**Kick-off: four-wheeled lunar navigation test rover**

A young navigation company must prove its lunar positioning software on volcanic ground this season. It needs a rover that its test team can drive, repair and fit with new instruments. We expect to build three a year. It is a mid-priced research vehicle: cost matters, but less than a lost field week.

**Driving**
- 0.2 to 1.0 m/s, and turns on the spot, fully loaded, at a grip of up to 0.7.
- Climbs 15 degree slopes, and stays parked on them without power.
- Crosses 40 mm stones at 1.0 m/s.
- Standing loaded, 100 mm clear between the wheels, and 220 mm over the middle 300 mm of the track.
- Airless wheels, whose slip and vibration resemble a lunar rover's.

**Carrying**
- 10 kg of further instruments, on plates with four M5 holes 100 mm square.
- A stereo camera at least 1.0 m up, tilting from level to 35 degrees down; a forward hazard camera; lamps for night runs.
- Three satellite antennas, the outer two at least 850 mm apart.

**Size and power**
- At most 1.35 m long, 1.25 m wide and 1.85 m high, to stand ready in a van.
- 70 kg without the further instruments.
- 48 V supply; 2.5 hours at 350 W; charged without opening the vehicle.

**Safety and surroundings**
- A button on the rover and a radio each stop it. The computers stay on.
- Blown dust, a shower, 5 to 35 °C.

The maker is a prototype works with machining, sheet metal, welding, woodwork and printing, and with outside suppliers for castings, mouldings, rubber, springs, extrusions, gears, circuit boards and surface treatment.

---

## What the ground asks of each wheel

I allow 80 kg for the rover and 10 kg for instruments. The tower and cameras sit forward, so I estimate 233 N on a front wheel and 209 N on a rear one.

Turning on the spot is the hardest drive case. With a wheelbase of 860 and a track of 780 mm, 0.74 of the grip acts along the wheel: 233 × 0.7 × 0.74 × 0.18 m = 22 N m. A 15 degree slope takes 90 × 9.81 × 0.26 × 0.18 / 4 = 10 N m.

For a stone I design the structure for 600 N at one wheel with its suspension on the stop.

## Four choices that set the layout

| Question | Taken | Rejected, and why |
|---|---|---|
| Turning | Skid steering | Steered wheels need four more actuators with bearings and cables |
| Axle | Portal, with its tube 162 mm above the wheel centres | A straight 76 mm tube would clear only 180 − 38 = 142 mm; 220 is asked |
| Springing | Each axle on four links, with push rods, bell cranks and level dampers | An unsprung axle rocking on a pin lifts its end of the frame 20 mm at a 40 mm stone. An upright damper on the axle tube would reach 380 + 157 = 537 mm, above the welded frame's top at 458 |
| Wheel | Metal tread on leaf springs | A rigid rim has almost no footprint on hard ground |

Skidding has a price: wheel slip in turns spoils odometry, so position has to come from the antennas, cameras and inertial unit.

## A drive closed inside the hub

The motor is a frameless 60 × 14 unit giving 0.7 N m at up to 4000 rpm. The strain wave ratio follows from torque and speed, at 75% efficiency:

| Ratio | Torque | Top speed |
|---|---|---|
| 30 | 15.8 N m, too weak | 2.5 m/s |
| 50 | 26 N m | 1.5 m/s |
| 100 | 52 N m | 0.75 m/s, too slow |

I take 50 to 1. The reducer's rating caps the drive at 25 N m, against the 22 needed. The spring-applied brake holds 0.5 × 50 = 25 N m at the wheel, before gear friction.

Two 80 × 100 × 10 bearings stand 48 mm apart, either side of the tread's middle. Side force in a turn is 0.7 × 233 × 0.67 = 110 N at the ground. It loads each bearing with 110 × 180 / 48 = 410 N, and the wheel load adds up to 233 × 27 / 48 = 130 N, against a rating of 15 kN. A greased labyrinth and a lip seal on a hard sleeve keep dust out.

## A tyre made of leaves

The wheel is 360 × 140 mm. Forty chevron tiles ride on forty 0.4 mm spring leaves, and two 28 × 1.2 mm hoops share the load among them. I estimate a sink of 6 mm under about 200 N. That gives a footprint of 2 × √(2 × 180 × 6 − 6²) = 92 mm, or three tiles. Each leaf rocks in plastic bushes that can be pushed out when worn.

There is no overload stop inside. I estimate that leaves and hoops still spring back from 600 N on one tile, but a large stone at full speed can hit harder and set them.

## Springs beside the frame

At mid travel a damper moves about 0.47 as far as its wheel, and less as the wheel rises. Its travel of 21 mm in and 19 out gives roughly 48 mm of bump and 38 of droop. The 8.8 N/mm springs are set for half the payload: front ones are compressed from 136 to 103 mm, 290 N; rear ones from 130, 240 N. The other half puts 12 N more on each wheel and lowers the frame by 12 / (8.8 × 0.47²) = 6 mm.

At the bump stop the ratio has fallen to about 0.39. With 600 N at the wheel, the damper then carries 600 / 0.39 = 1.5 kN and the push rod about 1.5 × 79 / 146 = 0.8 kN. The M6 rod ends are rated at 6 kN.

## Rigid below, adjustable above

Cranks, links and dampers need pivots that stay in line, so the chassis is a welded box frame on a folded 6 mm floor, 380 × 720 mm. Deck and tower are slotted 20 series profile, so that brackets can be moved along the slots. The battery hangs low in the belly pan.

The instrument tray is the lid of the electrics bay and seals on a foam gasket. Two ribs under it take the four M5 payload screws in blind threads.

## Making three a year

No tooling pays at this volume. Shapes come from flat blanks, stock sections, turned bar and prints.

| Pieces | Material | Process and what it asks |
|---|---|---|
| Drums, hubs, caps, motor housings | 6061-T6 | Turned, then milled and drilled; seats concentric |
| Links and push rods | 6061-T6 | Turned bar, tapped at both ends |
| Knuckle plates, ribs, hoods | 6061-T6 | Laser-cut and welded; hub pilots and eyes cut afterwards |
| Frame beams, posts, profiles | 6063-T6 | Sawn and drilled; sleeves where bolts cross hollow beams |
| Floor, pan, panels, tray | 5052-H32 | Laser-cut, folded where needed |
| Cranks | S235 | Laser-cut arms welded to tube, bush seats reamed after welding |
| Tiles, leaves, hoops | Spring steel 301 | Laser-cut and formed; leaves and hoops stress-relieved outside |
| Crank pins | Stainless 304 | Turned and ground |
| End shields, output washers | C45 | Turned |
| Antenna mounts, camera cheeks, housings | ASA | Printed; flat faces to build on |
| Gasket, battery pad | Foam | Laser-cut |

Motors, reducers, brakes, bearings, seals, dampers, rod ends, profile fittings, cameras and electrical units are bought.

## Power, stops and cables

The 48 V, 20 Ah battery holds 960 Wh, or 960 / 350 = 2.7 hours. That is its nominal capacity. It feeds an isolator, a contactor and four drivers. The converters for the computers branch off before the contactor, so a stop leaves them on. Button and radio each open both channels of a safety relay. That removes motor torque, opens the contactor and drops the brakes.

One hybrid cable runs to each hub, with a slack loop for axle movement and a plug under the axle tube. Tower cables run in the profile slots.

## Assembly and service

1. Weld the frame; fit panels, cranks and dampers.
2. Weld the axles, machine their hub seats and hang them on the links.
3. Fit the pan's units, then the deck, the loaded tray and the tower with its sensors.
4. Build each wheel and drive on the bench. Six screws hold it to its knuckle, and it comes off closed.
5. Raise the battery on its hatch from below.

The battery charges through a socket on the tray. Changing it means eight hatch screws under the rover, which I accept.

## Checked against the brief

- **Speed:** met; 1.5 m/s available, and 0.2 m/s is 530 rpm at the motor, held by its encoder.
- **Turn on the spot:** met by calculation; 22 N m at the ground, of 25 rated. Seal and tyre friction come on top, but for seconds the drive gives 1.4 × 50 × 0.75 = 52.
- **Slope:** met; 10 N m needed, 25 available from drive or brake. Sideways, the centre of mass would have to lie 390 / tan 15° = 1.46 m up to tip it.
- **40 mm stones at 1.0 m/s:** to be tested. Fully loaded, about 42 mm of bump remains, the last 9 of it against the rubber stops, and a hard hit can bring the hoops near their yield. The force of that hit has still to be worked out; above 600 N the wheel needs an overload stop, which the model lacks.
- **Clearance:** met; 115 − 7 = 108 mm at the knuckles under 233 N (only a sink above 15 would miss), and about 240 mm over the middle with tyres and springs loaded.
- **Wheel behaviour:** to be tested.
- **Payload:** fits the four M5 holes; the tray's strength on rough ground is to be tested.
- **Stereo camera:** met; above 1.1 m throughout its tilt of 0 to 40 degrees.
- **Hazard camera and lamps:** met; one camera and three lamps.
- **Antennas:** met; the outer two are 974 mm apart. The middle one stands beside the top lamp, which hides some of its sky. Its reception there must be tried, and the lamp moved along the top bar if it suffers.
- **Size:** met; 1.22 × 1.10 × 1.66 m.
- **Mass:** missed. Chassis with deck and tower 40.1, axles 16.6, wheels, cranks and dampers 21.9, links and camera 1.5: about 80 kg against 70. Before release, either the buyer must accept 80 kg, which the loads above already allow for, or 10 kg must come out, at a cost in stiffness or money. The model still has the full 80 kg, with nothing taken out yet.
- **Supply, running time and charging:** supply and charging are met, at 48 V and through the tray's socket. The 2.5 hours aren't shown: they take 875 of a new pack's 960 Wh, and cold and age can cost more than the rest. Its maker must state the capacity at 5 °C; below 875 Wh a larger pack is needed.
- **Stops:** to be tested with the wheels off the ground. The button and the radio receiver are fitted. A receiver alone can't be told to stop, so I buy it as a set with its 868 MHz hand transmitter, of the kind that also stops the rover when the signal is lost.
- **Dust, shower, temperature:** to be tested. The tray's units stand uncovered, most with plugs upward, and its sockets have no caps. A rain cover and caps aren't in the model yet, and must come first.
- **Price:** not costed.

design.py (build123d, millimetres) builds the pieces and their assembly, and ends with product, the parts list, where each made piece names the folder of its shop programs. Its other words: bodies: what moves as one, the first standing still; joins: how the copies of a body hold; joints: a tree, each at 0 in the pose drawn; stops: copies that meet at the end of a range; loops: pins that close a linkage; couples: gears, screws, belts and cables; rolls: how it runs on the floor; springs: their two ends; cables: drawn only; order: each copy with the way it comes from, and how far; show: about six seconds of the product at work; along: threaded on before the wire is fixed; bends: pressed aside as the other moves; yearly: how many are made in a year; spec: the ratings, loads, sizes and flows of such a product; drives: what moves each axis; tools: tool points with their payload. Part 1 of 6:

FILE: design.py
"""Four-wheeled lunar navigation test rover.

Four flexible metal wheels with hub drives steer by skidding. Each portal axle hangs on four links and is sprung, through push rods
and bell cranks, by level coil-over dampers beside the chassis. A deck and a tower of slotted profile carry the sensors.
The front is at -x, the left side at -y.
"""

import math
from collections import defaultdict
from contextlib import contextmanager

from build123d import *


WHEELBASE, TRACK, WHEEL_R = 860, 780, 180
AXLE_X = WHEELBASE / 2
CLEAR = {3: 3.4, 4: 4.5, 5: 5.5, 6: 6.6, 8: 9}  # clearance holes, ISO 273 medium
EDGE_BREAK = 0.3  # on plates that a hand meets: small ones are tumbled, large flat ones chamfered, folded ones brushed before the brake; drawn square

# Flexible wheel: z runs outward along its axis from the middle of the tread
TILES = 40  # on a true circle, without the flat that the load presses
TILE_PITCH = 360 / TILES
TILE_R, TILE_W, TILE_L, TILE_T = 173.6, 140, 22.5, 0.5  # radius of the underside, width, length round the wheel, thickness
TILE_SWEEP = 32  # depth of the chevron
GROUSER_H, GROUSER_ANGLE, GROUSER_BEND_R, GROUSER_END, GROUSER_TEETH, GROUSER_NOTCH = 3, 60, 2, 4, 4, 1
TILE_RIB_W, TILE_RIB_X, TILE_RIB_H, TILE_RIB_SLIT = 40, 7, 3.5, 1  # a cleat, folded up from the chevron's hollow, carries a stone across the gap between the grousers
BAND_W, BAND_T, BAND_Z, BAND_SEAM = 28, 1.2, TILE_W / 4, 6  # two hoops under the tiles share the load among the leaves; rolling swings them 190 MPa each way at their rivets
SPLICE_ARC = 13  # degrees; a riveted strip closes each hoop
SPLICE_GROUSER_ANGLE = 40  # the two tiles that lie on the splices have flatter grousers and a lower cleat, so that the wheel runs true
LEAF_T, LEAF_BEND_R, LEAF_STRIP = 0.4, 2, 13  # under 200 N the tyre sinks 6 mm and the strips carry 270 MPa; strips and hoops spring back from 600 N on one tile
LEAF_WAIST = 7  # a strip is narrowest halfway from knee to heel, where it is bent least
FOOT_GAP = 0.1  # a flat foot touches the hoop with its edges
RIVET_HOLE, RIVET_GRIP = 3.1, TILE_T + BAND_T + FOOT_GAP + LEAF_T
LEAF_ROWS = (12, 35, 58)  # middles of a finger's three strips
LEAF_SHOULDER, LEAF_FORK, LEAF_KNEE, LEAF_FOOT_R = 95, 102, 134, TILE_R - BAND_T - FOOT_GAP  # radii
LEAF_LEAD = 2.5 * TILE_PITCH  # a finger's foot lies so far round from its root
LEAF_TIE, LEAF_HEEL, LEAF_TOE = 4, 7, 6
JOURNAL_R, JOURNAL_L, JOURNAL_CURL, JOURNAL_PLAY = 87, 25, 315, 0.2  # a leaf's root is curled into two journals, 4.8 across, which rock in the flanges' bushes; play at each end
JOURNAL_OFF = LEAF_BEND_R + LEAF_T / 2  # from the middle of the leaf to their axis
JOURNAL_TIP = 1.5  # their slanted tips find the bushes
LEAF_BUSH_BORE, LEAF_BUSH_OD, LEAF_BUSH_L, LEAF_BUSH_FLANGE, LEAF_BUSH_T = 5, 7, 5, 11, 1  # dry plastic bushes take the wear, and are pushed out to renew them
FLANGE_D, FLANGE_Z, FLANGE_T, FLANGE_BORE = 186, 46, 4, 122
FLANGE_HOLES, FLANGE_HOLE, FLANGE_HOLE_R = 24, 10, 76
FLANGE_SCREWS, FLANGE_SCREW_R = 6, 66

# Hub drive, as (diameter, z) along the turned outlines
HUB_D, HUB_FOOT, HUB_BACK, HUB_STEP, HUB_NOSE = 120, -110, -106, -51, 39.5
HUB_SCREWS, HUB_SCREW_R, HUB_TAP, HUB_SCREW_SINK = 6, 54.5, 12, 11.2
WHEEL_BEARING_Z, WHEEL_STACK_END = (-26, 22), 32
HUB_SEAT, DRUM_SEAT, CAP_NIP = 79.99, 99.95, 0.04  # the turning outer rings are 0.05 tight, and still 0.01 at 35 degrees above the shop; the cap nips them too
RING_NUT_D, RING_NUT_T, RING_NUT_PITCH, RING_NUT_PINS = 90, 6, 1, (2.5, 3, 4)  # M80 x 1; holes for a pin spanner: diameter, depth, count
RELIEF_Z, RELIEF_D, RELIEF_W = 31.2, 78.4, 2  # where the hub's thread runs out
SLEEVE_BORE, LAND_D, LAND_Z, LAND_W = 89.5, 89.58, -47, 16  # the wear sleeve is 0.08 tight on its land; the seal's lip runs 6 from its end
STATOR_Z, FRONT_BEARING_Z, REAR_BEARING_Z, SPLINE_Z = 10, 19, -52, 42
RETAINER_Z, RETAINER_D, RETAINER_BORE, RETAINER_T, RETAINER_SCREW_R = 25, 44, 21, 1.5, 17
SPLINE_SEAT, SPLINE_TAP = 34.5, 6
HUB_OUTSIDE = [(119, HUB_BACK), (119.95, HUB_BACK + 0.5), (119.95, HUB_STEP - 0.5), (119, HUB_STEP), (114, HUB_STEP), (114, LAND_Z - 0.5), (113, LAND_Z), (LAND_D, LAND_Z), (LAND_D, LAND_Z + LAND_W),
               (85, WHEEL_BEARING_Z[0]), (HUB_SEAT, WHEEL_BEARING_Z[0]), (HUB_SEAT, HUB_NOSE - 1), (78, HUB_NOSE)]
HUB_MOTOR_BORE = [(100, HUB_BACK), (98, HUB_BACK + 1.7), (98, HUB_STEP), (73, HUB_STEP), (72, HUB_STEP + 0.5), (72, -8), (66, -5), (66, RETAINER_Z + 0.5), (52, RETAINER_Z + 0.5)]
HUB_GEAR_BORE = [(71, HUB_NOSE), (70, HUB_NOSE - 0.5), (70, SPLINE_SEAT), (52, SPLINE_SEAT)]
HUB_HOLLOW, HUB_HOLLOW_Z = 112, (-90, -56)  # room for the leads
COVER_NOSE, COVER_FLOOR, COVER_BORE, COVER_GROOVE, COVER_ORING_Z = -98, -107, 90, 94.8, -103  # for an O-ring 94 x 2, squeezed 20%
COVER_OUTSIDE = [(119, HUB_FOOT), (119.95, HUB_FOOT + 0.5), (119.95, HUB_BACK), (97.95, HUB_BACK), (97.95, COVER_NOSE - 0.5), (97, COVER_NOSE)]
COVER_TAP, COVER_SCREW_SINK, COVER_GLAND_HOLE = 7.5, 6.8, 16.5
HOUSING_BACK, HOUSING_WALL = -56, 16  # motor and wave generator slide into the hub as one cartridge
HOUSING_OUTSIDE = [(91, HOUSING_BACK), (92, HOUSING_BACK + 0.5), (92, HUB_STEP), (69, HUB_STEP), (69, -9), (65.99, -7), (65.99, FRONT_BEARING_Z - 1), (64, FRONT_BEARING_Z), (46, FRONT_BEARING_Z), (46, RETAINER_Z - 0.5), (45, RETAINER_Z)]
HOUSING_BORE = [(65, HOUSING_BACK), (64, HOUSING_BACK + 0.5), (64, -12), (60.05, -9), (60.05, STATOR_Z), (58, STATOR_Z), (58, HOUSING_WALL)]
HOUSING_SEAT = [(25, RETAINER_Z), (24, RETAINER_Z - 0.5), (24, FRONT_BEARING_Z), (20, FRONT_BEARING_Z), (20, HOUSING_WALL)]
SHIELD_BACK, SHIELD_FRONT, SHIELD_SCREWS, SHIELD_SCREW_R, SHIELD_TAP = -60, -53, 4, 40, 8.5
SHIELD_OUTSIDE = [(91, SHIELD_BACK), (92, SHIELD_BACK + 0.5), (92, HOUSING_BACK), (63.97, HOUSING_BACK), (63.97, SHIELD_FRONT - 0.5), (63, SHIELD_FRONT), (32, SHIELD_FRONT), (32, -46.5), (31, -46)]
PRELOAD_D, PRELOAD_BORE, PRELOAD_T, PRELOAD_H = 23.6, 19.8, 0.3, 1.2  # wave washer behind the floating rear bearing, 2.1 high when free
PRELOAD_Z = REAR_BEARING_Z - PRELOAD_H
SHIELD_BORE = [(25, -46), (24, -46.5), (24, PRELOAD_Z), (18, PRELOAD_Z), (18, -54), (10, -54), (10, SHIELD_BACK)]
WIRE_HOLE, WIRE_HOLE_R, WIRE_BUSH = 7, 27, [(5, 1), (9, 1), (9, 0), (6.9, 0), (6.9, -7.1), (7.7, -7.1), (6.4, -9), (5, -9)]
HUB_PLUG, HUB_PLUG_X, HUB_PLUG_EAR = (12, 20, 9), 17.5, 1.5  # lies on the encoder board's back, its ear under one of the board's screws
STANDOFF_R, STANDOFF_L, STANDOFF_FLATS, STANDOFF_STUD = 27.5, 30, 5.5, 6
SHAFT_BACK, SHAFT_NOSE, SHAFT_TAP = -86, 41.5, 9  # stainless, so that it neither shorts the encoder's magnet nor leads the brake's field to it
SHAFT_OUTSIDE = [(5.4, SHAFT_BACK), (5.98, SHAFT_BACK + 0.3), (5.98, -59), (8, -59), (8, -53), (11.4, -53), (12, -52.7), (12, -46), (15, -46), (15, -44), (17, -42), (17, -8), (36, -8),
                 (36, -6), (32.97, -6), (32.97, 11.5), (32, 12), (15, 12), (15, FRONT_BEARING_Z), (12, FRONT_BEARING_Z), (12, 24.3), (11.4, 24.6), (8.98, 24.6), (8.98, SHAFT_NOSE - 0.5), (8, SHAFT_NOSE)]
GENERATOR_SPACER, SHAFT_WASHER = (15, 9.1, 4.8), (14, 2)  # the end screw clamps wave generator, spacer and front bearing against the shaft's shoulder
KEYWAYS = [(2, 8, -64.6, 1.8), (3, 10, 35.4, 2.7)]  # DIN 6885: width, length, z, radius of the floor
MAGNET_D, MAGNET_H, MAGNET_SEAT = 4, 3, 1.5  # its face lies 1.3 from the encoder chip
ENCODER_D, ENCODER_NOTCH, ENCODER_PLUG, BOARD_T, BOARD_HOLE = 80, (14, 21), (3, -17), 1.6, 3.2
DRUM_NOSE = -FLANGE_Z - FLANGE_T  # it pilots the inner flange, and laps over the hub's step as a labyrinth that is packed with grease
DRUM_COLLAR, DRUM_WAIST = (142, -38), [(116, -38), (116, -28), (108, -28), (108, FLANGE_Z)]
DRUM_OUTSIDE = [(120.8, DRUM_NOSE), (121.8, DRUM_NOSE + 0.5), (121.8, -FLANGE_Z), (141, -FLANGE_Z), (142, 0.5 - FLANGE_Z), DRUM_COLLAR, *DRUM_WAIST, (FLANGE_D, FLANGE_Z), (FLANGE_D, 49.5), (FLANGE_D - 1, FLANGE_Z + FLANGE_T)]
DRUM_BEARING_BORE = [(102, FLANGE_Z + FLANGE_T), (100, 48), (100, WHEEL_STACK_END + 1), (DRUM_SEAT, WHEEL_STACK_END + 0.5), (DRUM_SEAT, WHEEL_BEARING_Z[0]), (95, WHEEL_BEARING_Z[0]), (95, -34)]
DRUM_SEAL_BORE = [(116, DRUM_NOSE), (115, DRUM_NOSE + 0.5), (115, -FLANGE_Z), (111, -FLANGE_Z), (110, -44.5), (110, -34), (95, -34)]
SPACER_CHAMFER, OUTER_SPACER, INNER_SPACER = 0.4, (99.8, 94, 38), (84.5, 80.1, 37.95)  # outside, bore, length: the inner one is shorter, so that the ring nut takes out the bearings' play
CAP_D, CAP_FACE, CAP_SEAT, CAP_PAD, CAP_FLOOR, CAP_PILOT = 166, 74, FLANGE_Z + FLANGE_T, 63.5, 71, 67
CAP_SCREWS, CAP_SCREW_R, CAP_TAP, OUTPUT_TAP = 6, FLANGE_HOLE_R, 10, 6.6
CAP_POCKETS = [(16, 46, CAP_PAD), (51, 70, CAP_SEAT)]  # rings milled down to the floor: radii, and the z of their rims
CAP_SLOT_R, CAP_SLOT_W, CAP_SLOT_ARC = 73.5, 13, 42  # pockets in the rim, between the screws
CAP_OUTSIDE = [(99, WHEEL_STACK_END - CAP_NIP), (99.98, WHEEL_STACK_END + 1), (99.98, CAP_SEAT), (CAP_D - 1, CAP_SEAT), (CAP_D, CAP_SEAT + 0.5), (CAP_D, CAP_FACE - 1), (CAP_D - 2, CAP_FACE)]  # its spigot is g6 in the drum's H7
CAP_BORE = [(95, WHEEL_STACK_END - CAP_NIP), (95, 39), (92, 40.5), (92, CAP_PAD)]
CAP_RECESS = [(17, CAP_PAD), (16, CAP_PAD + 0.5), (16, CAP_PILOT)]  # H7
ORING_Z, ORING_GROOVE, ORING_SLOT = 43, 96.8, 2.65  # for an O-ring 96 x 2, squeezed 20%
WASHER_T, SHIM_T = 2, 0.2  # with the friction shim the eight output screws hold three times the peak torque
WASHER_OUTSIDE = [(32, 0), (32, WASHER_T), (15.99, WASHER_T), (15.99, 8.5), (15, 9)]  # its spigot centres the flexspline in the cap

# Portal axle: (u, v) runs away from the chassis and up from the wheel's centre
TUBE_D, TUBE_WALL, TUBE_AT = 76, 3, (20, 162)
KNUCKLE_Y, KNUCKLE_T, KNUCKLE_R, KNUCKLE_TOP, KNUCKLE_RECESS = 274, 8, 65, 200, 2
KNUCKLE_U = (-22, KNUCKLE_R)  # ends of the top edge
KNUCKLE_WINDOW = [(-32, 76, 8), (44, 76, 8), (44, 114, 8), (-20, 114, 8)]
HUB_GLAND_AT, KNUCKLE_PORT, VENT = (0, -17), 28, 8  # the wheel's lead and its plug pass through the port
KNUCKLE_LEAD_IN = 0.5
WHEEL_PLUG_D, WHEEL_PLUG_Y = 24, (-110, -20, 50)  # the socket's tail, the joint and the plug's tail, toward their wheel
RIB_T, HOOD_T, HOOD_Y = 6, 5, (266, 304)
LOWER_EYE, PUSH_EYE, UPPER_EYE, UPPER_EYE_Y = (-70, 78), (-58, 150), -13, 246

# Suspension: (x, z) of the rear half; the front half is its mirror image
PIVOT = (208, 341)
SHOCK_EYE, PUSH_TIP, ELBOW = (-20, 90), (130, 67), (10, 47)  # from the pivot
CRANK_SWING = (-12, 14)  # droop and bump; the damper ends both, before the rod ends reach their 13 degrees of tilt
CRANK_T, CRANK_TUBE, CRANK_WALL, CRANK_Y = 3, 20, 3.2, (259.5, 417.5)
SHOCK_Y, SHOCK_ROOT, SHOCK_W = 392, (31, 434), 20
LUG_Y, LUG_T, LOWER_ROOT = 252, 6, (208, 305)
UPPER_ROOT = (210, 42)  # x, y
PIN_D, PIN_BORE, PIN_HOLE, PIN_GROOVE, PIN_SLOT, PIN_END, PIN_CHAMFER, PIN_PLAY = 11.95, 6, 12.2, 10, 1.3, 2.5, 0.5, 0.5  # grooves for DIN 6799 10
BALL_SPACER = (9, 6.1, 3.5)  # outside at the ball, bore, length
BALL_SPACER_OUTSIDE = [(BALL_SPACER[0], 0), (BALL_SPACER[0], 0.8), (16, 2.8), (16, BALL_SPACER[2])]  # it flares, so that a 9 kN screw presses 52 MPa into the plate, and the joint stays shut to 20 N m
PIVOT_WASHER = (18, 6.4, 1.6)  # ISO 7093 M6, where a head or nut bears on aluminium
EYE_OFF = BALL_SPACER[2] + 4.5  # from a plate to the middle of the rod end on it
EYE_HOLE, TIP_HOLE, SHOCK_HOLE = 6.1, 6.3, 8.2  # close holes for the M6 and M8 pivot bolts
LINK_D, LINK_SETBACK, LINK_TAP = 12, 22, 16
SPRING_D, SPRING_WIRE, SPRING_COILS = 42, 4.5, 9  # 8.8 N/mm; a damper moves 0.47 as far as its wheel
FRONT_SPRING_FREE, REAR_SPRING_FREE = 136, 130  # 290 and 240 N as drawn: mid travel with half the payload, the tower's weight being forward
BUMP_RUBBER = (22, 8, 10)  # outside, bore, length: it takes the last 4 mm of bump
SHOCK_SEAT, SHOCK_COLLAR = 20, 34  # from the eyes to the ends of the spring
SHOCK_BLOCK, SHOCK_PLATE_T = (86, 32), 4

# Chassis
FRAME_X, FRAME_Y, FLOOR_Z, FLOOR_T, FRAME_TOP = 190, 360, 278, 6, 458
POST, BEAM_W, BEAM_H, BOX_WALL = 30, 20, 40, 2
EAR_Y, EAR_BEND_R, EAR_FOOT = 419, 8, (122, 184)
FLOOR_WINDOW = (316, 672)
PAN_X, PAN_Y, PAN_Z, PAN_T = 160, 356, 258, 2
HATCH, HATCH_OPENING, HATCH_SCREW_X, HATCH_SCREW_Y = (284, 304), (232, 282), 129, (-135, -45, 45, 135)  # the battery comes out downward on it
DRAIN, PAN_DRAIN_Z = 4, 269
PANEL_T, PANEL_Z, PANEL_RIVET_Z = 1.5, 290, (304, 432)
END_RIVETS, SIDE_RIVETS, PANEL_RIVET_HOLE = (-280, -110, 110, 280), (-110, 110), 4.1
GLAND_Y, GLAND_Z, GLAND_HOLE = 24, 356, 16.2
FAN_AT, GRILLE_RINGS, GRILLE_SLOT = (-108, 358), (8, 14.5, 21), 4
FILTER_D, FILTER_T = 48, 4  # the fan blows in through one, and keeps the closed bay a little above the outside pressure
OUTLETS = [(-128, -310), (128, -310)]  # its air leaves downward, through two more on grilles in the belly pan
TRAY_X, TRAY_Y, TRAY_T, LEDGE_W = 174, 310, 2, 26  # the tray is the bay's lid: it laps over both shelves, and drips outside the end panels
TRAY_SCREW_X, TRAY_SCREW_Y, TRAY_LAP_SCREWS = 153, (-270, 0, 270), (110, 600)  # in the panels' ledges; pitch of the four in the shelves
GASKET_FREE, GASKET_EDGE, TRAY_SPACER = 3, 1, (8, 4.3, 2)  # closed-cell foam all round, squeezed by a third down to a spacer at each screw
PAYLOAD_AT, PAYLOAD_PITCH, PAYLOAD_TAP = (0, -38), 100, 10  # four M5 in two ribs under the tray, blind so that nothing falls through
TRAY_RIB, TRAY_RIB_SCREW_X = (266, 10, 15), (-126, -75, 75, 126)
SHELF_X, SHELF_Y, SHELF_T, SHELF_BOLT_X, SHELF_BOLT_Y = (-204, 194), 290, 5, 132, 306
LEDGE_Y, LEDGE_Z = SHELF_Y - 0.5, FRAME_TOP + SHELF_T  # the ledges reach from shelf to shelf, flush with them
TRAY_Z = LEDGE_Z + TRAY_SPACER[2]
HORN, HORN_WALL, HORN_Y, HORN_MITRE, HORN_Z = 35, 3, 64, 30, 423  # the box that carries the upper links
SHELF_SLEEVE, BEAM_SLEEVE = (8, 6, BEAM_H - BOX_WALL), (12, 8.2, BEAM_W - BOX_WALL)  # keep bolts from crushing the box sections
HORN_SLEEVE = (18, 6.2, HORN - 2 * HORN_WALL)  # turned to fit between the horn's walls: a 9 kN bolt clamps both of them, with 40 MPa
SLEEVE_PLAY = 0.2

# Deck and tower
BAR, SLOT_W, SLOT_LIP, SLOT_ROOM, SLOT_DEEP, CORE_HOLE, CORE_TAP = 20, 6.2, 1.6, 11, 6.1, 4.2, 14  # 20 series profile, slot 6
DECK_X, DECK_Y, DECK_Z, END_CAP_T = 385, 440, 545, 2
PEG_D, PEG_L, PEG_LEAD_IN, PEG_DIAMOND = CORE_HOLE + 0.04, 6, 0.5, (3.2, 6)  # an end cap's pegs in the profile's cores; diagonals of the relieved one, along and across the cap
RAIL_Y = DECK_Y - BAR / 2
TOWER_X, REAR_POST_X, TOWER_TOP = -180, 170, 1555
MIDDLE_BAR_Z, CAMERA_BAR_Z = 1037, 1328
REAR_BRACE_Z, FRONT_BRACE_Z, BRACE_FOOT_X = 1351, 1078, 373
JOINT_H, JOINT_BASE, JOINT_CHEEK = 18, 4.5, 2.5
JOINT_SPACER = (10, 5.3, BAR - 4 * JOINT_CHEEK)  # fills the room between the cheeks, so that the bolt clamps them face to face without bending them
WASHER_M5 = (10, 5.3, 1)
BRACKET_L, BRACKET_W, BRACKET_T, BRACKET_HOLE = 28, 19, 4.5, 18
BRACKET_RIM, BRACKET_RIBS, BRACKET_RIB_PITCH, BRACKET_RIB_H = 3, 6, 4, 0.6  # both sides are ribbed toward the corner
GUSSET_W, GUSSET_H, GUSSET_T, GUSSET_PITCH, GUSSET_ROW = 150, 156, 5, 28, 5
MOUNT_Y, MOUNT_R, MOUNT_T, MOUNT_SCREW_Z = 47, 65, 18, -58  # from the top outer edge of the upright
MOUNT_FLARE = [(-70, -8, 22), (-50, -2, 28), (-30, 12, 38), (-13, 31, 52), (0, MOUNT_Y, MOUNT_R)]  # z, y of the centre, radius
PUCK_PITCH, PUCK_PILOT = 68, 2.8
STRAP_W, STRAP_T = 16, 1.5

# Sensors and lamps
LAMP, LAMP_Y, LAMP_TILT, SADDLE_W, SADDLE_TOP, SADDLE_LEG = 50, 333, 10, 55, 10.5, 5
BAR_SADDLE_Y, BAR_SADDLE_T, BAR_SADDLE_PLAY = 322, 7, 0.3
TOP_PLATE, TOP_LAMP_Y, TOP_PUCK_Y = (85, 130), 35, -30
HANGER, HANGER_T, HANGER_STUDS, HANGER_DROP = (96, 110), 5, (66, 66), 22
SPIDER_T, SPIDER_SCREWS = 3, 40
TILT_AT, CAMERA_TILT, TILT_RANGE = (-190, 1236), 22, (0, 40)  # degrees below level
CAMERA, CAMERA_BACK, CAMERA_DROP, CAMERA_SCREWS = (40, 202, 42), 44, 9, 75
HAZARD_AT, HAZARD_TILT, HAZARD_Y, CHEEK_W = (-DECK_X, 570), 20, 85, 20
CRADLE_W, CRADLE_NOSE, CRADLE_TAIL, HAZARD_SCREWS = 80, 28, 12, (45, 9)
HAZARD_PIN_R, HAZARD_PIN_HOLE = 10, 9  # two pins in each joint from cheek to cradle fix the camera's aim: their circle, and the depth of their holes
CHEEK_RECESS, HAZARD_WASHER = (16, 10), (15, 5.3, 1)  # the rod's nuts lie sunk, on large washers
WAVE_WASHER, WAVE_GAP = (10, 5.3, 0.5), 0.7  # a wave washer under each takes up what the plastic grows and shrinks
RADIO, RADIO_Z, RADIO_OFF, RADIO_RISE, CLAMP_L = (30, 46, 215), 1068, 31, 40, 45  # the access point, clamped under the left rear brace
STOP_WHIP_Z, TELEMETRY_WHIP_Y, WHIP_FOOT, WHIP_FOOT_T = 1262, 283, 16, 5
UPRIGHT_STRAPS = {-1: (637, 929, 1179), 1: (609, 923)}
BRACE_STRAPS = {-1: (610, 1000, 1220, 1290), 1: (610, 1010, 1205, 1295)}
RAIL_STRAPS, MIDDLE_BAR_STRAPS, AXLE_STRAPS = (187, 149, -134, -154, -213), (375, 60), (-26, 0, 26)
REAR_RAIL_STRAPS, RIGHT_RAIL_STRAP, TOP_BAR_STRAP = (-240, -30, 200), -242, -205

BATTERY, PAD_T, HOOP_W, HOOP_T, HOOP_Y, HOOP_FOOT = (170, 260, 110), 4, 25, 1.5, 70, 24
PAD_FREE = 6  # the hoops squeeze the soft foam pad to PAD_T
BATTERY_STOP, BATTERY_STOP_Y, CHARGE_PORT = (120, 8, 20), 135, (0, -35)
BATTERY_PLUG, BATTERY_POLES = (36, 16), 16  # shrouded, so that no lead is live once it is pulled
PAN_UNITS = {
    "Motor driver": ([(x, y) for x in (-70, 70) for y in (-240, 240)], (125, 78, 27), (110, 60)),
    "Contactor": ([(-82, 175)], (64, 46, 56), (48, 30)),
    "Bus bar": ([(-15, 175)], (64, 46, 16), (48, 30)),
    "Drive controller": ([(76, 175)], (110, 46, 26), (94, 30)),
    "Converter 24 V": ([(-74, -175)], (110, 50, 32), (94, 34)),
    "Converter 12 V": ([(74, -175)], (110, 50, 32), (94, 34)),
    "Brake chopper": ([(0, -300)], (200, 36, 40), (180, 20)),
    "Safety relay": ([(-18, 300)], (100, 36, 44), (84, 20)),
    "Precharge unit": ([(86, 300)], (90, 36, 30), (74, 20)),
}
TRAY_UNITS = {
    "Computer": ([(-42, -186)], (164, 164, 54), (130, 130)),
    "Network switch": ([(-55, 228)], (150, 84, 42), (120, 60)),
    "Satellite receiver": ([(90, 226)], (84, 96, 30), (64, 76)),
    "Fuse block": ([(100, -226)], (60, 84, 26), (44, 66)),
    "Stop radio": ([(-92, 106)], (84, 56, 28), (66, 38)),
}
SHELF_UNITS = {"Inertial unit": ([(0, -384)], (46, 46, 22), (32, 32))}  # just outside the frame's beam, on the plate that carries the tower
STOP_AT, STOP_BOX, STOP_WALL, STOP_FOOT = (-102, -35), (44, 54, 62), 2, 12
PILOT_AT, ISOLATOR_AT, ISOLATOR_HOLE, PILOT_HOLE = (-116, 45), (108, -45), 22.3, 22.3
ISOLATOR_FLAT, ISOLATOR_BODY, ISOLATOR_STUDS, ISOLATOR_STUD_L = 10, (46, 24), 28, 14  # a flat keys its neck in the tray, and a barrier parts its M6 studs
CHARGE_AT, CHARGE_HOLE = (68, -150), 16.2
BUTTONS, BUTTON_HOLE = {"reset": (-80, 45), "release": (62, -118)}, 16.2
JACK_AT, JACK_HOLE = (92, -168), 12.2  # takes 24 V from outside to lift the brakes when the battery is flat
TRAY_GROMMETS, GROMMET_HOLE, GROMMET_WAYS = [(-38, 50), (108, -128), (-36, 160)], 40, (5, 10, 6)  # their membranes close round each cable: diameter, circle's radius, count
POWER_BOARD, POWER_BOARD_T, POWER_BOARD_AT, POWER_BOARD_SCREWS, POWER_BOARD_LIFT = (134, 90), 2.4, (60, 97), (124, 80), 10  # thick, to bear a screwdriver on its terminals
BOARD_BOX, BOARD_BOX_WALL, BOARD_BOX_SCREWS, BOARD_BOX_LUG = (142, 102, 36), 2, (128, 112), 12  # housing and lid part at the cables, and grip them
TERMINAL_PITCH, TERMINAL_Y, TERMINAL_MOUTH = 12, 38, 4
TERMINAL_ROWS = {  # one block for each cable, with that cable's diameter
    -1: {"supply": 5, "controller": 4, "outputs": 3, "lighting": 3, "right lamp": 5, "left lamp": 5, "top lamp": 5, "release": 3, "outside": 3},
    1: {"safety supply": 3, "safety contacts": 3, "pilot": 3, "precharge": 3, "brakes": 4, "radio": 3, "switch": 4, "receiver": 4},
}
TERMINALS = {name: ((k - 4) * TERMINAL_PITCH, side * TERMINAL_Y, d) for side, row in TERMINAL_ROWS.items() for k, (name, d) in enumerate(row.items())}


# Frameless motor 60 x 14
MOTOR_OD = 60  # stator's outer diameter
MOTOR_STACK = 14  # length of the lamination stack
MOTOR_LEN = 23  # stator's length over both end windings
MOTOR_GAP_D = 43  # stator's inner diameter
MOTOR_GAP = 0.6  # air gap between rotor and stator
MOTOR_BORE = 33  # rotor's bore
MOTOR_RIM = 1.8  # bare rim on the stack's end faces, outside the windings
MOTOR_SLOTS = 18  # stator slots
MOTOR_POLES = 20  # rotor poles
MOTOR_HALL = 3  # Hall sensors, hung from a board over the upper windings down to the rotor's magnets; 0 if none
MOTOR_BOARD = 2.5  # height that the sensor board adds at +z
MOTOR_WIRE = 1.6  # phase lead's outer diameter

# Strain wave reducer, size 20
REDUCER_OD = 70  # circular spline outer diameter, h7
REDUCER_W = 7.5  # circular spline width
REDUCER_PCD = 62  # its bolt circle
REDUCER_N = 12  # its screws, class 12.9; some makers drill 16 from size 17 up
REDUCER_HOLE = 3.5  # its screw holes
REDUCER_L = 33.5  # length over all
REDUCER_PD = 50.8  # pitch diameter of the teeth
REDUCER_BOSS = 32  # output boss diameter
REDUCER_BORE = 16  # output boss bore, H7
REDUCER_BPCD = 24  # output bolt circle
REDUCER_BN = 8  # output screws
REDUCER_BHOLE = 3.5  # output screw holes
REDUCER_P = 4.7  # how far the input hub stands above the circular spline
REDUCER_HUB = 20.9  # input hub diameter
REDUCER_SHAFT = 9  # motor shaft bore, H7
REDUCER_KEY = 3  # keyway width; 0: held by set screws alone
REDUCER_KH = 1.4  # keyway depth in the hub
REDUCER_SET = 3  # set screws in the hub, two at 90 degrees

# Spring-applied brake 0.5 N m
BRAKE_OD = 46  # coil body's diameter
BRAKE_L = 25  # length from the mounting face
BRAKE_PCD = 40  # circle of the three mounting screws
BRAKE_HOLE = 3.2  # hole for a mounting screw
BRAKE_SLEEVE = 5  # diameter of the spacer sleeves round the screws
BRAKE_FLANGE = 0  # thickness of the steel flange on z = 0; 0 if the disc rubs on the machine's own face
BRAKE_DISC = 4  # friction disc's thickness
BRAKE_PLATE = 2.5  # armature plate's thickness
BRAKE_GAP = 0.1  # air gap when braked
BRAKE_BORE = 6  # hub's bore, H7
BRAKE_KEY = 2  # keyway's width
BRAKE_KH = 1  # keyway's depth in the hub
BRAKE_HUB = 10.5  # hub's outer diameter
BRAKE_HL = 8  # hub's length
BRAKE_WIRE = 1.3  # lead's outer diameter

# Wheel bearing 80 x 100 x 10
BEARING_D = 80  # bore
BEARING_OD = 100  # outer diameter
BEARING_B = 10  # width
BEARING_PITCH = 90.0  # balls' circle
BEARING_BALL = 5.0  # ball diameter, about
BEARING_N = 33  # balls, about
BEARING_LIP = 93.0  # outer ring's inner diameter at the top; wider where angular contact leaves the shoulder off

# Lip seal 90 x 110 x 12
SEAL_D = 90  # shaft diameter
SEAL_OD = 110  # outer diameter, of the housing's bore
SEAL_W = 12  # width
SEAL_DUST = 1  # dust lips: 0 for type A, 1 for type AS

# Rod end M6
ROD_END_D = 6  # bore in the ball (H7)
ROD_END_TH = 6  # thread
ROD_END_PITCH = 1  # thread pitch
ROD_END_B = 9  # ball width
ROD_END_C = 6.75  # eye width
ROD_END_HEAD = 20  # eye diameter
ROD_END_BALL = 12.7  # ball diameter
ROD_END_H = 36  # ball's centre to the end of the stud
ROD_END_TL = 22  # thread length

# Flanged bush 12 x 14 x 12
BUSH_BORE = 12  # shaft diameter
BUSH_OD = 14  # housing bore
BUSH_L = 12  # length in all, flange included
BUSH_FLANGE = 20  # flange diameter
BUSH_T = 1  # flange thickness
BUSH_CH = 0.8  # length of the lead-in outside

# Hammer nut for slot 6
SLOT_NUT_THREAD = 5  # thread diameter
SLOT_NUT_L = 10  # length of the hammer head, across the groove
SLOT_NUT_W = 5.8  # width of the head, which passes the opening
SLOT_NUT_B = 3.1  # thickness under the lips
SLOT_NUT_BEVEL = 1  # bevel at the head's lower ends
SLOT_NUT_RIB = 1.3  # height of the neck that stands in the opening

# Tapped clamping lever M5, at each lamp's pivot
LEVER_L = 45  # from the axis to the tip
LEVER_D = 5  # thread diameter
LEVER_DEPTH = 9  # depth of the tapped bore
LEVER_HUB = 14  # hub diameter
LEVER_COLLAR = 10.5  # diameter of the insert's seat
LEVER_SEAT = 3.5  # height of the insert below the hub
LEVER_HH = 20  # height of the hub's top over the seat
LEVER_H = 30  # height of the lever's tip over the seat

# Slotted spring pin 3 x 16
SPRING_PIN_D = 3  # that of its hole
SPRING_PIN_L = 16  # length
SPRING_PIN_WALL = 0.3  # wall thickness
SPRING_PIN_CHAMFER = 0.6  # length of the tapered ends
SPRING_PIN_SLOT = 0.36  # slot width, fitted

# Blind rivet 4 x 8
BLIND_RIVET_D = 4  # body diameter
BLIND_RIVET_GRIP = PANEL_T + BOX_WALL  # stack that it is set in
BLIND_RIVET_HEAD = 8.4  # head diameter
BLIND_RIVET_RIM = 0.59  # thickness of the head's rim, over the sheet
BLIND_RIVET_CROWN = 1.7  # height of the head over the sheet
BLIND_RIVET_BULB = 5.8  # diameter of the set blind end
BLIND_RIVET_MANDREL = 2.45  # mandrel diameter

# Fan 50 x 15
FAN_S = 50  # side of the square frame
FAN_T = 15  # depth of the frame
FAN_P = 40  # pitch of the four screw holes
FAN_HOLE = 4.3  # screw hole
FAN_FL = 7.5  # thickness of each of the two flanges
FAN_BORE = 47.2  # air duct's inner diameter
FAN_HUB = 25  # rotor hub's diameter
FAN_BLADES = 7  # blades
FAN_ARMS = 3  # struts that hold the motor
FAN_ARM = 2.2  # depth of the struts
FAN_WIRE = 1.2  # lead's outer diameter

# Emergency stop button
STOP_D = 22  # threaded body in the hole
STOP_COLLAR = 29.5  # collar diameter
STOP_COLLAR_H = 11  # collar height
STOP_HEAD = 30  # mushroom head diameter
STOP_HEAD_H = 19  # head height
STOP_RISE = 39  # head's top above the panel, without a key
STOP_TRAVEL = 5  # travel to the latch
STOP_KEY_D = 0  # lock barrel in the head, 0 for twist release
STOP_PANEL = 2  # panel thickness that it is drawn for
STOP_MAX_PANEL = 5  # thickest panel
STOP_NUT = 29  # fixing ring diameter
STOP_NUT_H = 6  # fixing ring height
STOP_DEEP = 47  # depth behind the panel's front, without solder tabs
STOP_BLOCK_W = 10  # width of one contact block
STOP_BLOCK_L = 38  # length of the contact blocks
STOP_BLOCKS = 2  # contact blocks side by side
STOP_SCREW = 5.5  # head of a terminal screw, turned from behind (0: solder tabs)
STOP_TERM_W = 0  # solder tab's width (0: screw terminals)
STOP_TERM_T = 0  # solder tab's thickness
STOP_TERM_L = 0  # solder tab's length

# Charging socket GX16, 2 pins
CHARGE_RING = 2  # pins on the circle
CHARGE_MID = 0  # pins in the middle, 0 or 1
CHARGE_PC = 7.6  # pins' circle
CHARGE_PIND = 2  # pin diameter
CHARGE_THREAD = 16  # thread, pitch 1 mm
CHARGE_FRONT = 11.5  # from the panel's back to the front end
CHARGE_FLANGE = 19  # flange diameter
CHARGE_FT = 2.5  # flange thickness
CHARGE_REAR = 16  # diameter behind the flange
CHARGE_BACK = 7.5  # from the panel's back to the insert's end
CHARGE_CUP = 4.5  # length of the solder cups
CHARGE_L = 23.5  # length overall
CHARGE_INSIDE = 13.2  # bore for the plug
CHARGE_NUT = 18  # nut across flats
CHARGE_NUTT = 2  # nut thickness

# Push button 16 mm, momentary
BUTTON_BARREL = 16  # barrel thread, major diameter
BUTTON_BEZEL = 18  # head diameter
BUTTON_BEZEL_H = 2  # head height
BUTTON_CAP = 12  # button diameter
BUTTON_RAISE = 0.3  # how far the button stands above the head
BUTTON_TRAVEL = 2.5  # button travel
BUTTON_THREAD_L = 15  # threaded length behind the panel's front
BUTTON_DEPTH = 26  # depth behind the panel's front, without the tabs
BUTTON_TABS = [(-4, 0), (0, 0), (4, 0)]  # tabs' places, x and y
BUTTON_TAB_L = 7  # tab length
BUTTON_NUT = 18  # nut across flats
BUTTON_PANEL = 2  # panel thickness for which the nut is drawn
BUTTON_RING = []  # diameter of the light ring, on lit sizes

# Barrel socket 5.5 x 2.5
JACK_PIN = 2.45  # centre pin
JACK_MOUTH = 6.3  # opening for the plug
JACK_FLANGE = 13.8  # flange diameter
JACK_FLANGE_H = 2  # flange height
JACK_NECK = 12  # major diameter of the neck's thread
JACK_FLATS = 11  # across the neck's two flats
JACK_LEN = 14  # neck length behind the panel's front
JACK_DEEP = 10  # depth that the plug enters
JACK_PANEL = 2  # panel thickness as drawn
JACK_NUT = 14  # nut, across flats
JACK_NUT_H = 4.3  # nut height
JACK_TAGS = [[0, 0], [0, -4], [0, 4]]  # solder tags, as [x, y]: centre pin, sleeve, switch
JACK_TAG = [2.2, 0.4, 4.5]  # tag: width, thickness, length


UP, DOWN = (Align.CENTER, Align.CENTER, Align.MIN), (Align.CENTER, Align.CENTER, Align.MAX)
X, Y, Z = Vector(1, 0, 0), Vector(0, 1, 0), Vector(0, 0, 1)
SIDES = (-1, 1)


def polar(radius, angle):
    return radius * math.cos(math.radians(angle)), radius * math.sin(math.radians(angle))


def ring_of(radius, count, start=0):
    return [polar(radius, start + 360 * k / count) for k in range(count)]


def grid(pitch, centre=(0, 0)):
    return [(centre[0] + i * pitch[0] / 2, centre[1] + j * pitch[1] / 2) for i, j in ((-1, -1), (1, -1), (1, 1), (-1, 1))]


def at(point, z=Z, x=None):
    """The place whose own z, and x if it matters, point so."""
    return Plane(origin=point, x_dir=x, z_dir=z).location


def outline(points):
    """A polygon of (x, y) or (x, y, corner radius)."""
    with BuildSketch(mode=Mode.PRIVATE) as sketch:
        Polygon(*[p[:2] for p in points], align=None)
        for x, y, radius in (p for p in points if len(p) == 3):
            fillet(sketch.vertices().sort_by_distance((x, y, 0))[0], radius)
    return sketch.sketch


def belt(circles):
    """The outline that a belt takes anticlockwise round (x, y, radius); a negative radius is a hollow, 0 a corner."""
    runs = []
    for (x0, y0, r0), (x1, y1, r1) in zip(circles, circles[1:] + circles[:1]):
        side = Vector(polar(1, math.degrees(math.atan2(y1 - y0, x1 - x0) - math.acos((r0 - r1) / math.hypot(x1 - x0, y1 - y0)))))
        runs.append((Vector(x0, y0) + side * r0, Vector(x1, y1) + side * r1))
    with BuildSketch(mode=Mode.PRIVATE) as sketch:
        with BuildLine():
            for (start, end), (following, _) in zip(runs, runs[1:] + runs[:1]):
                Line(start, end)
                if (following - end).length > 1e-6:
                    TangentArc(end, following, tangent=end - start)
        make_face()
    return sketch.sketch


def half_section(points):
    """The half section of a turned piece, from (diameter, z)."""
    with BuildSketch(Plane.XZ, mode=Mode.PRIVATE) as sketch:
        Polygon(*[(d / 2, z) for (d, z), last in zip(points, [None, *points]) if (d, z) != last], align=None)
    return sketch.sketch


def groove(d, floor, z, width):
    return half_section([(floor, z), (d + 1, z), (d + 1, z + width), (floor, z + width)])


def fold(plane, start, end, t, radius, angle):
    """The bend along an edge of the sheet on plane, whose metal lies to the left; and the plane of the next flat, y away from the bend."""
    start, end = plane.from_local_coords(start), plane.from_local_coords(end)
    edge = Plane((start + end) / 2, start - end, plane.z_dir).location
    centre = t + radius if angle > 0 else -radius
    section = edge * Face.make_rect((end - start).length, t, Plane.XZ.shift_origin((0, 0, t / 2)))
    axis = Axis((0, 0, centre), (math.copysign(1, angle), 0, 0)).located(edge)
    return Solid.revolve(section, abs(angle), axis), Plane(edge * Pos(0, 0, centre) * Rot(angle, 0, 0) * Pos(0, 0, -centre))


def holes(points, d, z=None, depth=None):
    """Cutters along z: right through, or from z to a depth (negative: downward)."""
    low, length = (-500, 1000) if z is None else (min(z, z + depth), abs(depth))
    return [Solid.make_cylinder(d / 2, length, Plane((x, y, low))) for x, y in points]


TAP_DRILL, PITCH = {3: 2.5, 4: 3.3, 5: 4.2, 6: 5}, {3: 0.5, 4: 0.7, 5: 0.8, 6: 1}


def tap_drill_depth(m, depth):
    return abs(depth) + 2 * PITCH[m]


def tapped(points, m, z, depth):
    """Cutters for blind tapped holes from z to a depth (negative: downward), with the drilled hole and its point beyond."""
    way, bottom = math.copysign(1, depth), tap_drill_depth(m, depth)
    shape = [(0, 0), (m, 0), (m, abs(depth)), (TAP_DRILL[m], abs(depth)), (TAP_DRILL[m], bottom), (0, bottom + 0.3 * TAP_DRILL[m])]
    cutter = Solid.revolve(half_section([(d, z + way * s) for d, s in shape]).face(), 360, Axis.Z)
    return [Pos(x, y) * cutter for x, y in points]


# Flexible wheel

TILE_RIVETS, JOURNAL_AT = [(0, side * BAND_Z) for side in SIDES], ring_of(JOURNAL_R, TILES)


def chevron_tile(grouser_angle, rib_height):
    apex, wing = (TILE_L + TILE_SWEEP) / 2, (TILE_L - TILE_SWEEP) / 2
    with BuildPart() as tile:
        with BuildSketch():
            Polygon((wing, -TILE_W / 2), (apex, 0), (wing, TILE_W / 2), (-apex, TILE_W / 2), (-wing, 0), (-apex, -TILE_W / 2), align=None)
            with Locations(*TILE_RIVETS):
                Circle(RIVET_HOLE / 2, mode=Mode.SUBTRACT)
            with Locations((TILE_RIB_X, 0)):
                Rectangle(TILE_L, TILE_RIB_W + 2 * TILE_RIB_SLIT, align=(Align.MAX, Align.CENTER), mode=Mode.SUBTRACT)
        extrude(amount=TILE_T)
        bend, flat = fold(Plane.XY, (TILE_RIB_X, TILE_RIB_W / 2), (TILE_RIB_X, -TILE_RIB_W / 2), TILE_T, GROUSER_BEND_R, 90)
        add(bend)
        with BuildSketch(flat):
            Rectangle(TILE_RIB_W, rib_height, align=(Align.CENTER, Align.MIN))
        extrude(amount=TILE_T, dir=flat.z_dir)
        for start, end in ((Vector(wing, -TILE_W / 2), Vector(apex, 0)), (Vector(apex, 0), Vector(wing, TILE_W / 2))):
            inset = (end - start).normalized() * GROUSER_END
            length = (end - start).length - 2 * GROUSER_END
            bend, flat = fold(Plane.XY, start + inset, end - inset, TILE_T, GROUSER_BEND_R, grouser_angle)
            add(bend)
            with BuildSketch(flat):  # the toothed grouser
                Rectangle(length, GROUSER_H, align=(Align.CENTER, Align.MIN))
                with Locations((0, GROUSER_H)), GridLocations(length / GROUSER_TEETH, 0, GROUSER_TEETH - 1, 1):
                    Rectangle(length / GROUSER_TEETH / 2, 2 * GROUSER_NOTCH, mode=Mode.SUBTRACT)
            extrude(amount=TILE_T, dir=flat.z_dir)
    return tile.part


def make_tread_tile():
    return chevron_tile(GROUSER_ANGLE, TILE_RIB_H)


def make_splice_tile():
    return chevron_tile(SPLICE_GROUSER_ANGLE, TILE_RIB_H - BAND_T)

def make_spring_leaf():
    """x is the radius, y runs along the wheel's axis. Its two fingers slant opposite ways, and cross those of its neighbours."""
    heel = Vector(polar(LEAF_FOOT_R - LEAF_T / 2, LEAF_LEAD)) - Vector(polar(LEAF_HEEL, LEAF_LEAD + 90))
    stride = heel - Vector(LEAF_KNEE, 0)
    knee_angle = math.degrees(math.atan2(stride.Y, stride.X))
    heel_angle = LEAF_LEAD + 90 - knee_angle
    knee_cut, heel_cut = ((LEAF_BEND_R + LEAF_T / 2) * math.tan(math.radians(a / 2)) for a in (knee_angle, heel_angle))
    knee, shin_length, half = LEAF_KNEE - knee_cut, stride.length - knee_cut - heel_cut, LEAF_STRIP / 2
    sheet, corner, width = Plane.XY.offset(-LEAF_T / 2), (Align.MIN, Align.CENTER), LEAF_ROWS[-1] - LEAF_ROWS[0] + LEAF_STRIP
    root, face, journal = math.sqrt(JOURNAL_R**2 - JOURNAL_OFF**2), FLANGE_Z + FLANGE_T, LEAF_BEND_R + LEAF_T
    flank = [(half, 0), (LEAF_WAIST / 2, (shin_length - LEAF_TIE) / 2), (half, shin_length - LEAF_TIE)]
    with BuildPart() as leaf:
        with BuildSketch(sheet):
            with Locations((root, 0)):
                Rectangle(LEAF_FORK - root, 2 * (FLANGE_Z - LEAF_BUSH_T - JOURNAL_PLAY), align=corner)
            with Locations((LEAF_SHOULDER, 0)):
                Rectangle(LEAF_FORK - LEAF_SHOULDER, 2 * (LEAF_ROWS[-1] + half), align=corner)
            with Locations(*[(LEAF_FORK, side * row) for side in SIDES for row in LEAF_ROWS]):
                Rectangle(knee - LEAF_FORK, LEAF_STRIP, align=corner)
        extrude(amount=LEAF_T)
        for side in SIDES:
            ends = sorted([(root, side * y) for y in (face - JOURNAL_L, face + JOURNAL_TIP)], reverse=True)
            add(fold(sheet, *ends, LEAF_T, LEAF_BEND_R, JOURNAL_CURL)[0])
            with BuildSketch():  # the slanted tip
                Polygon(*[(root + way * 2 * journal, side * (face + rise * JOURNAL_TIP)) for way, rise in ((-1, 1.5), (1, -0.5), (1, 1.5))], align=None)
            extrude(amount=2 * journal, both=True, mode=Mode.SUBTRACT)
            for row in LEAF_ROWS:
                bend, flat = fold(sheet, (knee, side * row - half), (knee, side * row + half), LEAF_T, LEAF_BEND_R, -side * knee_angle)
                add(bend)
                with BuildSketch(flat):
                    Polygon(*flank, *[(-u, v) for u, v in flank[::-1]], align=None)
                extrude(amount=LEAF_T, dir=flat.z_dir)
                if row == BAND_Z:
                    shin = flat
            with BuildSketch(shin), Locations((0, shin_length)):  # the strips join again above the heel
                Rectangle(width, LEAF_TIE, align=(Align.CENTER, Align.MAX))
            extrude(amount=LEAF_T, dir=shin.z_dir)
            bend, foot = fold(shin, (width / 2, shin_length), (-width / 2, shin_length), LEAF_T, LEAF_BEND_R, -side * heel_angle)
            add(bend)
            with BuildSketch(foot):
                Rectangle(width, LEAF_HEEL + LEAF_TOE - heel_cut, align=(Align.CENTER, Align.MIN))
                with Locations((0, LEAF_HEEL - heel_cut)):
                    Circle(RIVET_HOLE / 2, mode=Mode.SUBTRACT)
            extrude(amount=LEAF_T, dir=foot.z_dir)
    return leaf.part


def make_leaf_bush():
    """Its flange seats on z = 0."""
    end = LEAF_BUSH_T - LEAF_BUSH_L
    return turned_part([(LEAF_BUSH_BORE, end), (LEAF_BUSH_OD - 0.6, end), (LEAF_BUSH_OD, end + 0.5), (LEAF_BUSH_OD, 0), (LEAF_BUSH_FLANGE, 0), (LEAF_BUSH_FLANGE, LEAF_BUSH_T),
                        (LEAF_BUSH_BORE + 0.6, LEAF_BUSH_T), (LEAF_BUSH_BORE, LEAF_BUSH_T - 0.3)])


def make_tread_band():
    gap = math.degrees(BAND_SEAM / (TILE_R - BAND_T / 2))  # the splice bridges it
    with BuildPart() as band:
        with BuildSketch(Plane.XZ.rotated((0, 0, gap / 2))), Locations((TILE_R, 0)):
            Rectangle(BAND_T, BAND_W, align=(Align.MAX, Align.CENTER))
        revolve(axis=Axis.Z, revolution_arc=360 - gap)
        with PolarLocations(TILE_R, TILES, TILE_PITCH / 2):
            Cylinder(RIVET_HOLE / 2, 4 * BAND_T, rotation=(0, 90, 0), mode=Mode.SUBTRACT)
    return band.part


def make_band_splice():
    with BuildPart() as splice:
        with BuildSketch(Plane.XZ.rotated((0, 0, -SPLICE_ARC / 2))), Locations((TILE_R, 0)):
            Rectangle(BAND_T, BAND_W, align=(Align.MIN, Align.CENTER))
        revolve(axis=Axis.Z, revolution_arc=SPLICE_ARC)
        with PolarLocations(TILE_R, 2, -TILE_PITCH / 2, 2 * TILE_PITCH):
            Cylinder(RIVET_HOLE / 2, 4 * BAND_T, rotation=(0, 90, 0), mode=Mode.SUBTRACT)
    return splice.part


def solid_rivet(grip):
    with BuildPart() as rivet:
        with BuildSketch(Plane.XZ):
            with BuildLine():
                Polyline((0, 1.8), (0, -grip - 1.8))
                TangentArc((0, -grip - 1.8), (2.625, -grip), tangent=(1, 0))
                Polyline((2.625, -grip), (1.5, -grip), (1.5, 0), (2.625, 0))
                TangentArc((0, 1.8), (2.625, 0), tangent=(1, 0))
            make_face()
        revolve(axis=Axis.Z)
    return rivet.part


def make_tread_rivet():
    return solid_rivet(RIVET_GRIP)


def make_splice_rivet():
    return solid_rivet(RIVET_GRIP + BAND_T)


def inner_flange_blank():
    with BuildPart() as flange:
        with BuildSketch():
            Circle(FLANGE_D / 2)
            Circle(FLANGE_BORE / 2, mode=Mode.SUBTRACT)
            with PolarLocations(FLANGE_HOLE_R, FLANGE_HOLES, 180 / FLANGE_HOLES):
                Circle(FLANGE_HOLE / 2, mode=Mode.SUBTRACT)
            with PolarLocations(FLANGE_SCREW_R, FLANGE_SCREWS):
                Circle(CLEAR[4] / 2, mode=Mode.SUBTRACT)
        extrude(amount=FLANGE_T)
    return flange.part


def make_inner_flange():
    with BuildPart() as flange:
        add(inner_flange_blank())
        add(holes(JOURNAL_AT, LEAF_BUSH_OD), mode=Mode.SUBTRACT)
    return flange.part


# Hub drive

CAP_SCREW_START = 2.5 * 360 / FLANGE_HOLES  # in line with holes of the inner flange, through which a driver reaches them
CAP_SCREW_AT = ring_of(CAP_SCREW_R, CAP_SCREWS, CAP_SCREW_START)
CAP_SLOT_STARTS = [CAP_SCREW_START + (k + 0.5) * 360 / CAP_SCREWS - CAP_SLOT_ARC / 2 for k in range(CAP_SCREWS)]
SHIELD_SCREW_AT, HOUSING_SCREW_AT = ring_of(SHIELD_SCREW_R, SHIELD_SCREWS, 45), ring_of(SHIELD_SCREW_R, 2, 90)
STANDOFF_AT, RETAINER_SCREW_AT = ring_of(STANDOFF_R, 3), ring_of(RETAINER_SCREW_R, 3)
HUB_SCREW_AT, COVER_SCREW_AT = ring_of(HUB_SCREW_R, HUB_SCREWS, 180 / HUB_SCREWS), ring_of(HUB_SCREW_R, 2)
COVER_GLAND_AT, RING_NUT_PIN_AT = HUB_GLAND_AT[::-1], ring_of((RING_NUT_D + BEARING_D) / 4, RING_NUT_PINS[2])
SPLINE_SCREW_AT, OUTPUT_SCREW_AT = ring_of(REDUCER_PCD / 2, REDUCER_N), ring_of(REDUCER_BPCD / 2, REDUCER_BN)
BRAKE_SCREW_AT = ring_of(BRAKE_PCD / 2, 3, 30)


def make_drum():
    with BuildPart() as drum:
        revolve(half_section(DRUM_OUTSIDE + DRUM_BEARING_BORE + DRUM_SEAL_BORE[::-1]), Axis.Z)
        add(holes(JOURNAL_AT, LEAF_BUSH_OD), mode=Mode.SUBTRACT)
        add(holes(CAP_SCREW_AT, CLEAR[4]), mode=Mode.SUBTRACT)
        add(holes(ring_of(FLANGE_SCREW_R, FLANGE_SCREWS), 4, -FLANGE_Z, 10), mode=Mode.SUBTRACT)  # M4
    return drum.part


def make_hub_cap():
    with BuildPart() as cap:
        revolve(half_section([*CAP_OUTSIDE, (0, CAP_FACE), (0, CAP_PILOT), *(CAP_BORE + CAP_RECESS)[::-1]]), Axis.Z)
        revolve(groove(100, ORING_GROOVE, ORING_Z, ORING_SLOT), Axis.Z, mode=Mode.SUBTRACT)
        for inner, outer, rim in CAP_POCKETS:
            revolve(half_section([(2 * inner, rim), (2 * outer, rim), (2 * outer, CAP_FLOOR), (2 * inner, CAP_FLOOR)]), Axis.Z, mode=Mode.SUBTRACT)
        with BuildSketch(Plane.XY.offset(CAP_SEAT)):
            for start in CAP_SLOT_STARTS:
                SlotArc(CenterArc((0, 0), CAP_SLOT_R, start, CAP_SLOT_ARC, mode=Mode.PRIVATE), CAP_SLOT_W)
        extrude(amount=CAP_FLOOR - CAP_SEAT, dir=Z, mode=Mode.SUBTRACT)
        add(tapped(CAP_SCREW_AT, 4, CAP_SEAT, CAP_TAP), mode=Mode.SUBTRACT)
        add(tapped(OUTPUT_SCREW_AT, 3, CAP_PAD, OUTPUT_TAP), mode=Mode.SUBTRACT)
    return cap.part


def chamfered_ring(d, bore, length):
    with BuildPart() as ring:
        Cylinder(d / 2, length, align=UP)
        chamfer(ring.edges().filter_by(GeomType.CIRCLE), SPACER_CHAMFER)
        Hole(bore / 2)
    return ring.part


def make_bearing_spacer():
    return chamfered_ring(*OUTER_SPACER)


def make_inner_spacer():
    return chamfered_ring(*INNER_SPACER)


def make_ring_nut():
    """Bears on the inner ring alone; it is set with thread locker."""
    with BuildPart() as nut:
        add(chamfered_ring(RING_NUT_D, BEARING_D, RING_NUT_T))
        add(holes(RING_NUT_PIN_AT, RING_NUT_PINS[0], RING_NUT_T, -RING_NUT_PINS[1]), mode=Mode.SUBTRACT)
    return nut.part


def make_wear_sleeve():
    return sleeve(SEAL_D, SLEEVE_BORE, LAND_W)


def make_fixed_hub():
    with BuildPart() as hub:
        revolve(half_section(HUB_OUTSIDE + HUB_GEAR_BORE + HUB_MOTOR_BORE[::-1]), Axis.Z)
        revolve(groove(BEARING_D, RELIEF_D, RELIEF_Z, RELIEF_W), Axis.Z, mode=Mode.SUBTRACT)
        add(holes([(0, 0)], HUB_HOLLOW, HUB_HOLLOW_Z[0], HUB_HOLLOW_Z[1] - HUB_HOLLOW_Z[0]), mode=Mode.SUBTRACT)
        add(tapped(HUB_SCREW_AT, 5, HUB_BACK, HUB_TAP) + tapped(COVER_SCREW_AT, 3, HUB_BACK, COVER_TAP), mode=Mode.SUBTRACT)
        add(tapped(SHIELD_SCREW_AT, 4, HUB_STEP, SHIELD_TAP), mode=Mode.SUBTRACT)
        add(tapped(SPLINE_SCREW_AT, 3, SPLINE_SEAT, -SPLINE_TAP), mode=Mode.SUBTRACT)
    return hub.part


def make_hub_cover():
    """Closes the drive on the bench, and carries the gland of its lead."""
    with BuildPart() as cover:
        revolve(half_section([(0, HUB_FOOT), *COVER_OUTSIDE, (COVER_BORE, COVER_NOSE), (COVER_BORE, COVER_FLOOR), (0, COVER_FLOOR)]), Axis.Z)
        revolve(groove(COVER_OUTSIDE[-2][0], COVER_GROOVE, COVER_ORING_Z, ORING_SLOT), Axis.Z, mode=Mode.SUBTRACT)
        add(holes(HUB_SCREW_AT, CLEAR[5]) + holes([COVER_GLAND_AT], COVER_GLAND_HOLE), mode=Mode.SUBTRACT)
        with Locations(*[Location((x, y, HUB_FOOT), (180, 0, 0)) for x, y in COVER_SCREW_AT]):
            CounterSinkHole(CLEAR[3] / 2, COVER_SCREW_SINK / 2, counter_sink_angle=90)
    return cover.part


def make_motor_housing():
    with BuildPart() as housing:
        revolve(half_section(HOUSING_OUTSIDE + HOUSING_SEAT + HOUSING_BORE[::-1]), Axis.Z)
        add(holes(SHIELD_SCREW_AT, CLEAR[4]), mode=Mode.SUBTRACT)
        add(holes(HOUSING_SCREW_AT + RETAINER_SCREW_AT, 3), mode=Mode.SUBTRACT)  # M3
    return housing.part


def make_end_shield():
    """Carries the rear rotor bearing; its back is the brake's friction face."""
    with BuildPart() as shield:
        revolve(half_section(SHIELD_OUTSIDE + SHIELD_BORE), Axis.Z)
        add(holes(SHIELD_SCREW_AT, CLEAR[4]) + holes(HOUSING_SCREW_AT, CLEAR[3]), mode=Mode.SUBTRACT)
        add(holes(BRAKE_SCREW_AT + STANDOFF_AT, 3), mode=Mode.SUBTRACT)  # M3
        add(holes([(-WIRE_HOLE_R, 0)], WIRE_HOLE), mode=Mode.SUBTRACT)
    return shield.part


def make_lead_bush():
    with BuildPart() as bush:
        revolve(half_section(WIRE_BUSH), Axis.Z)
        with Locations((0, 0, -2)):
            Box(WIRE_HOLE + 2, 1.2, 10, align=DOWN, mode=Mode.SUBTRACT)  # slit, so that the barbs give
    return bush.part


def make_hub_plug():
    """The origin is in its ear's hole, on the face that it lies on."""
    with BuildPart() as plug:
        with Locations((HUB_PLUG_X - STANDOFF_R, 0)):
            Box(*HUB_PLUG, align=UP)
        chamfer(plug.edges().filter_by(Axis.Y).group_by(Axis.Z)[-1], 2)  # keyed by its outline
        with BuildSketch():
            SlotCenterPoint(((HUB_PLUG_X - STANDOFF_R) / 2, 0), (0, 0), 7)
            Circle(BOARD_HOLE / 2, mode=Mode.SUBTRACT)
        extrude(amount=HUB_PLUG_EAR)
    return plug.part


def make_preload_washer():
    wave = (PRELOAD_H - PRELOAD_T) / 2
    rims = [Edge.make_spline([(*polar(d / 2, angle), wave + polar(wave, 3 * angle)[0]) for angle in range(0, 360, 10)], periodic=True) for d in (PRELOAD_BORE, PRELOAD_D)]
    with BuildPart() as washer:
        extrude(Face.make_surface_from_curves(*rims), amount=PRELOAD_T, dir=Z)
    return washer.part


def make_friction_shim():
    with BuildPart() as shim:
        Cylinder(REDUCER_BOSS / 2, SHIM_T, align=UP)
        add(holes([(0, 0)], REDUCER_BORE + 0.1) + holes(OUTPUT_SCREW_AT, REDUCER_BHOLE), mode=Mode.SUBTRACT)
    return shim.part
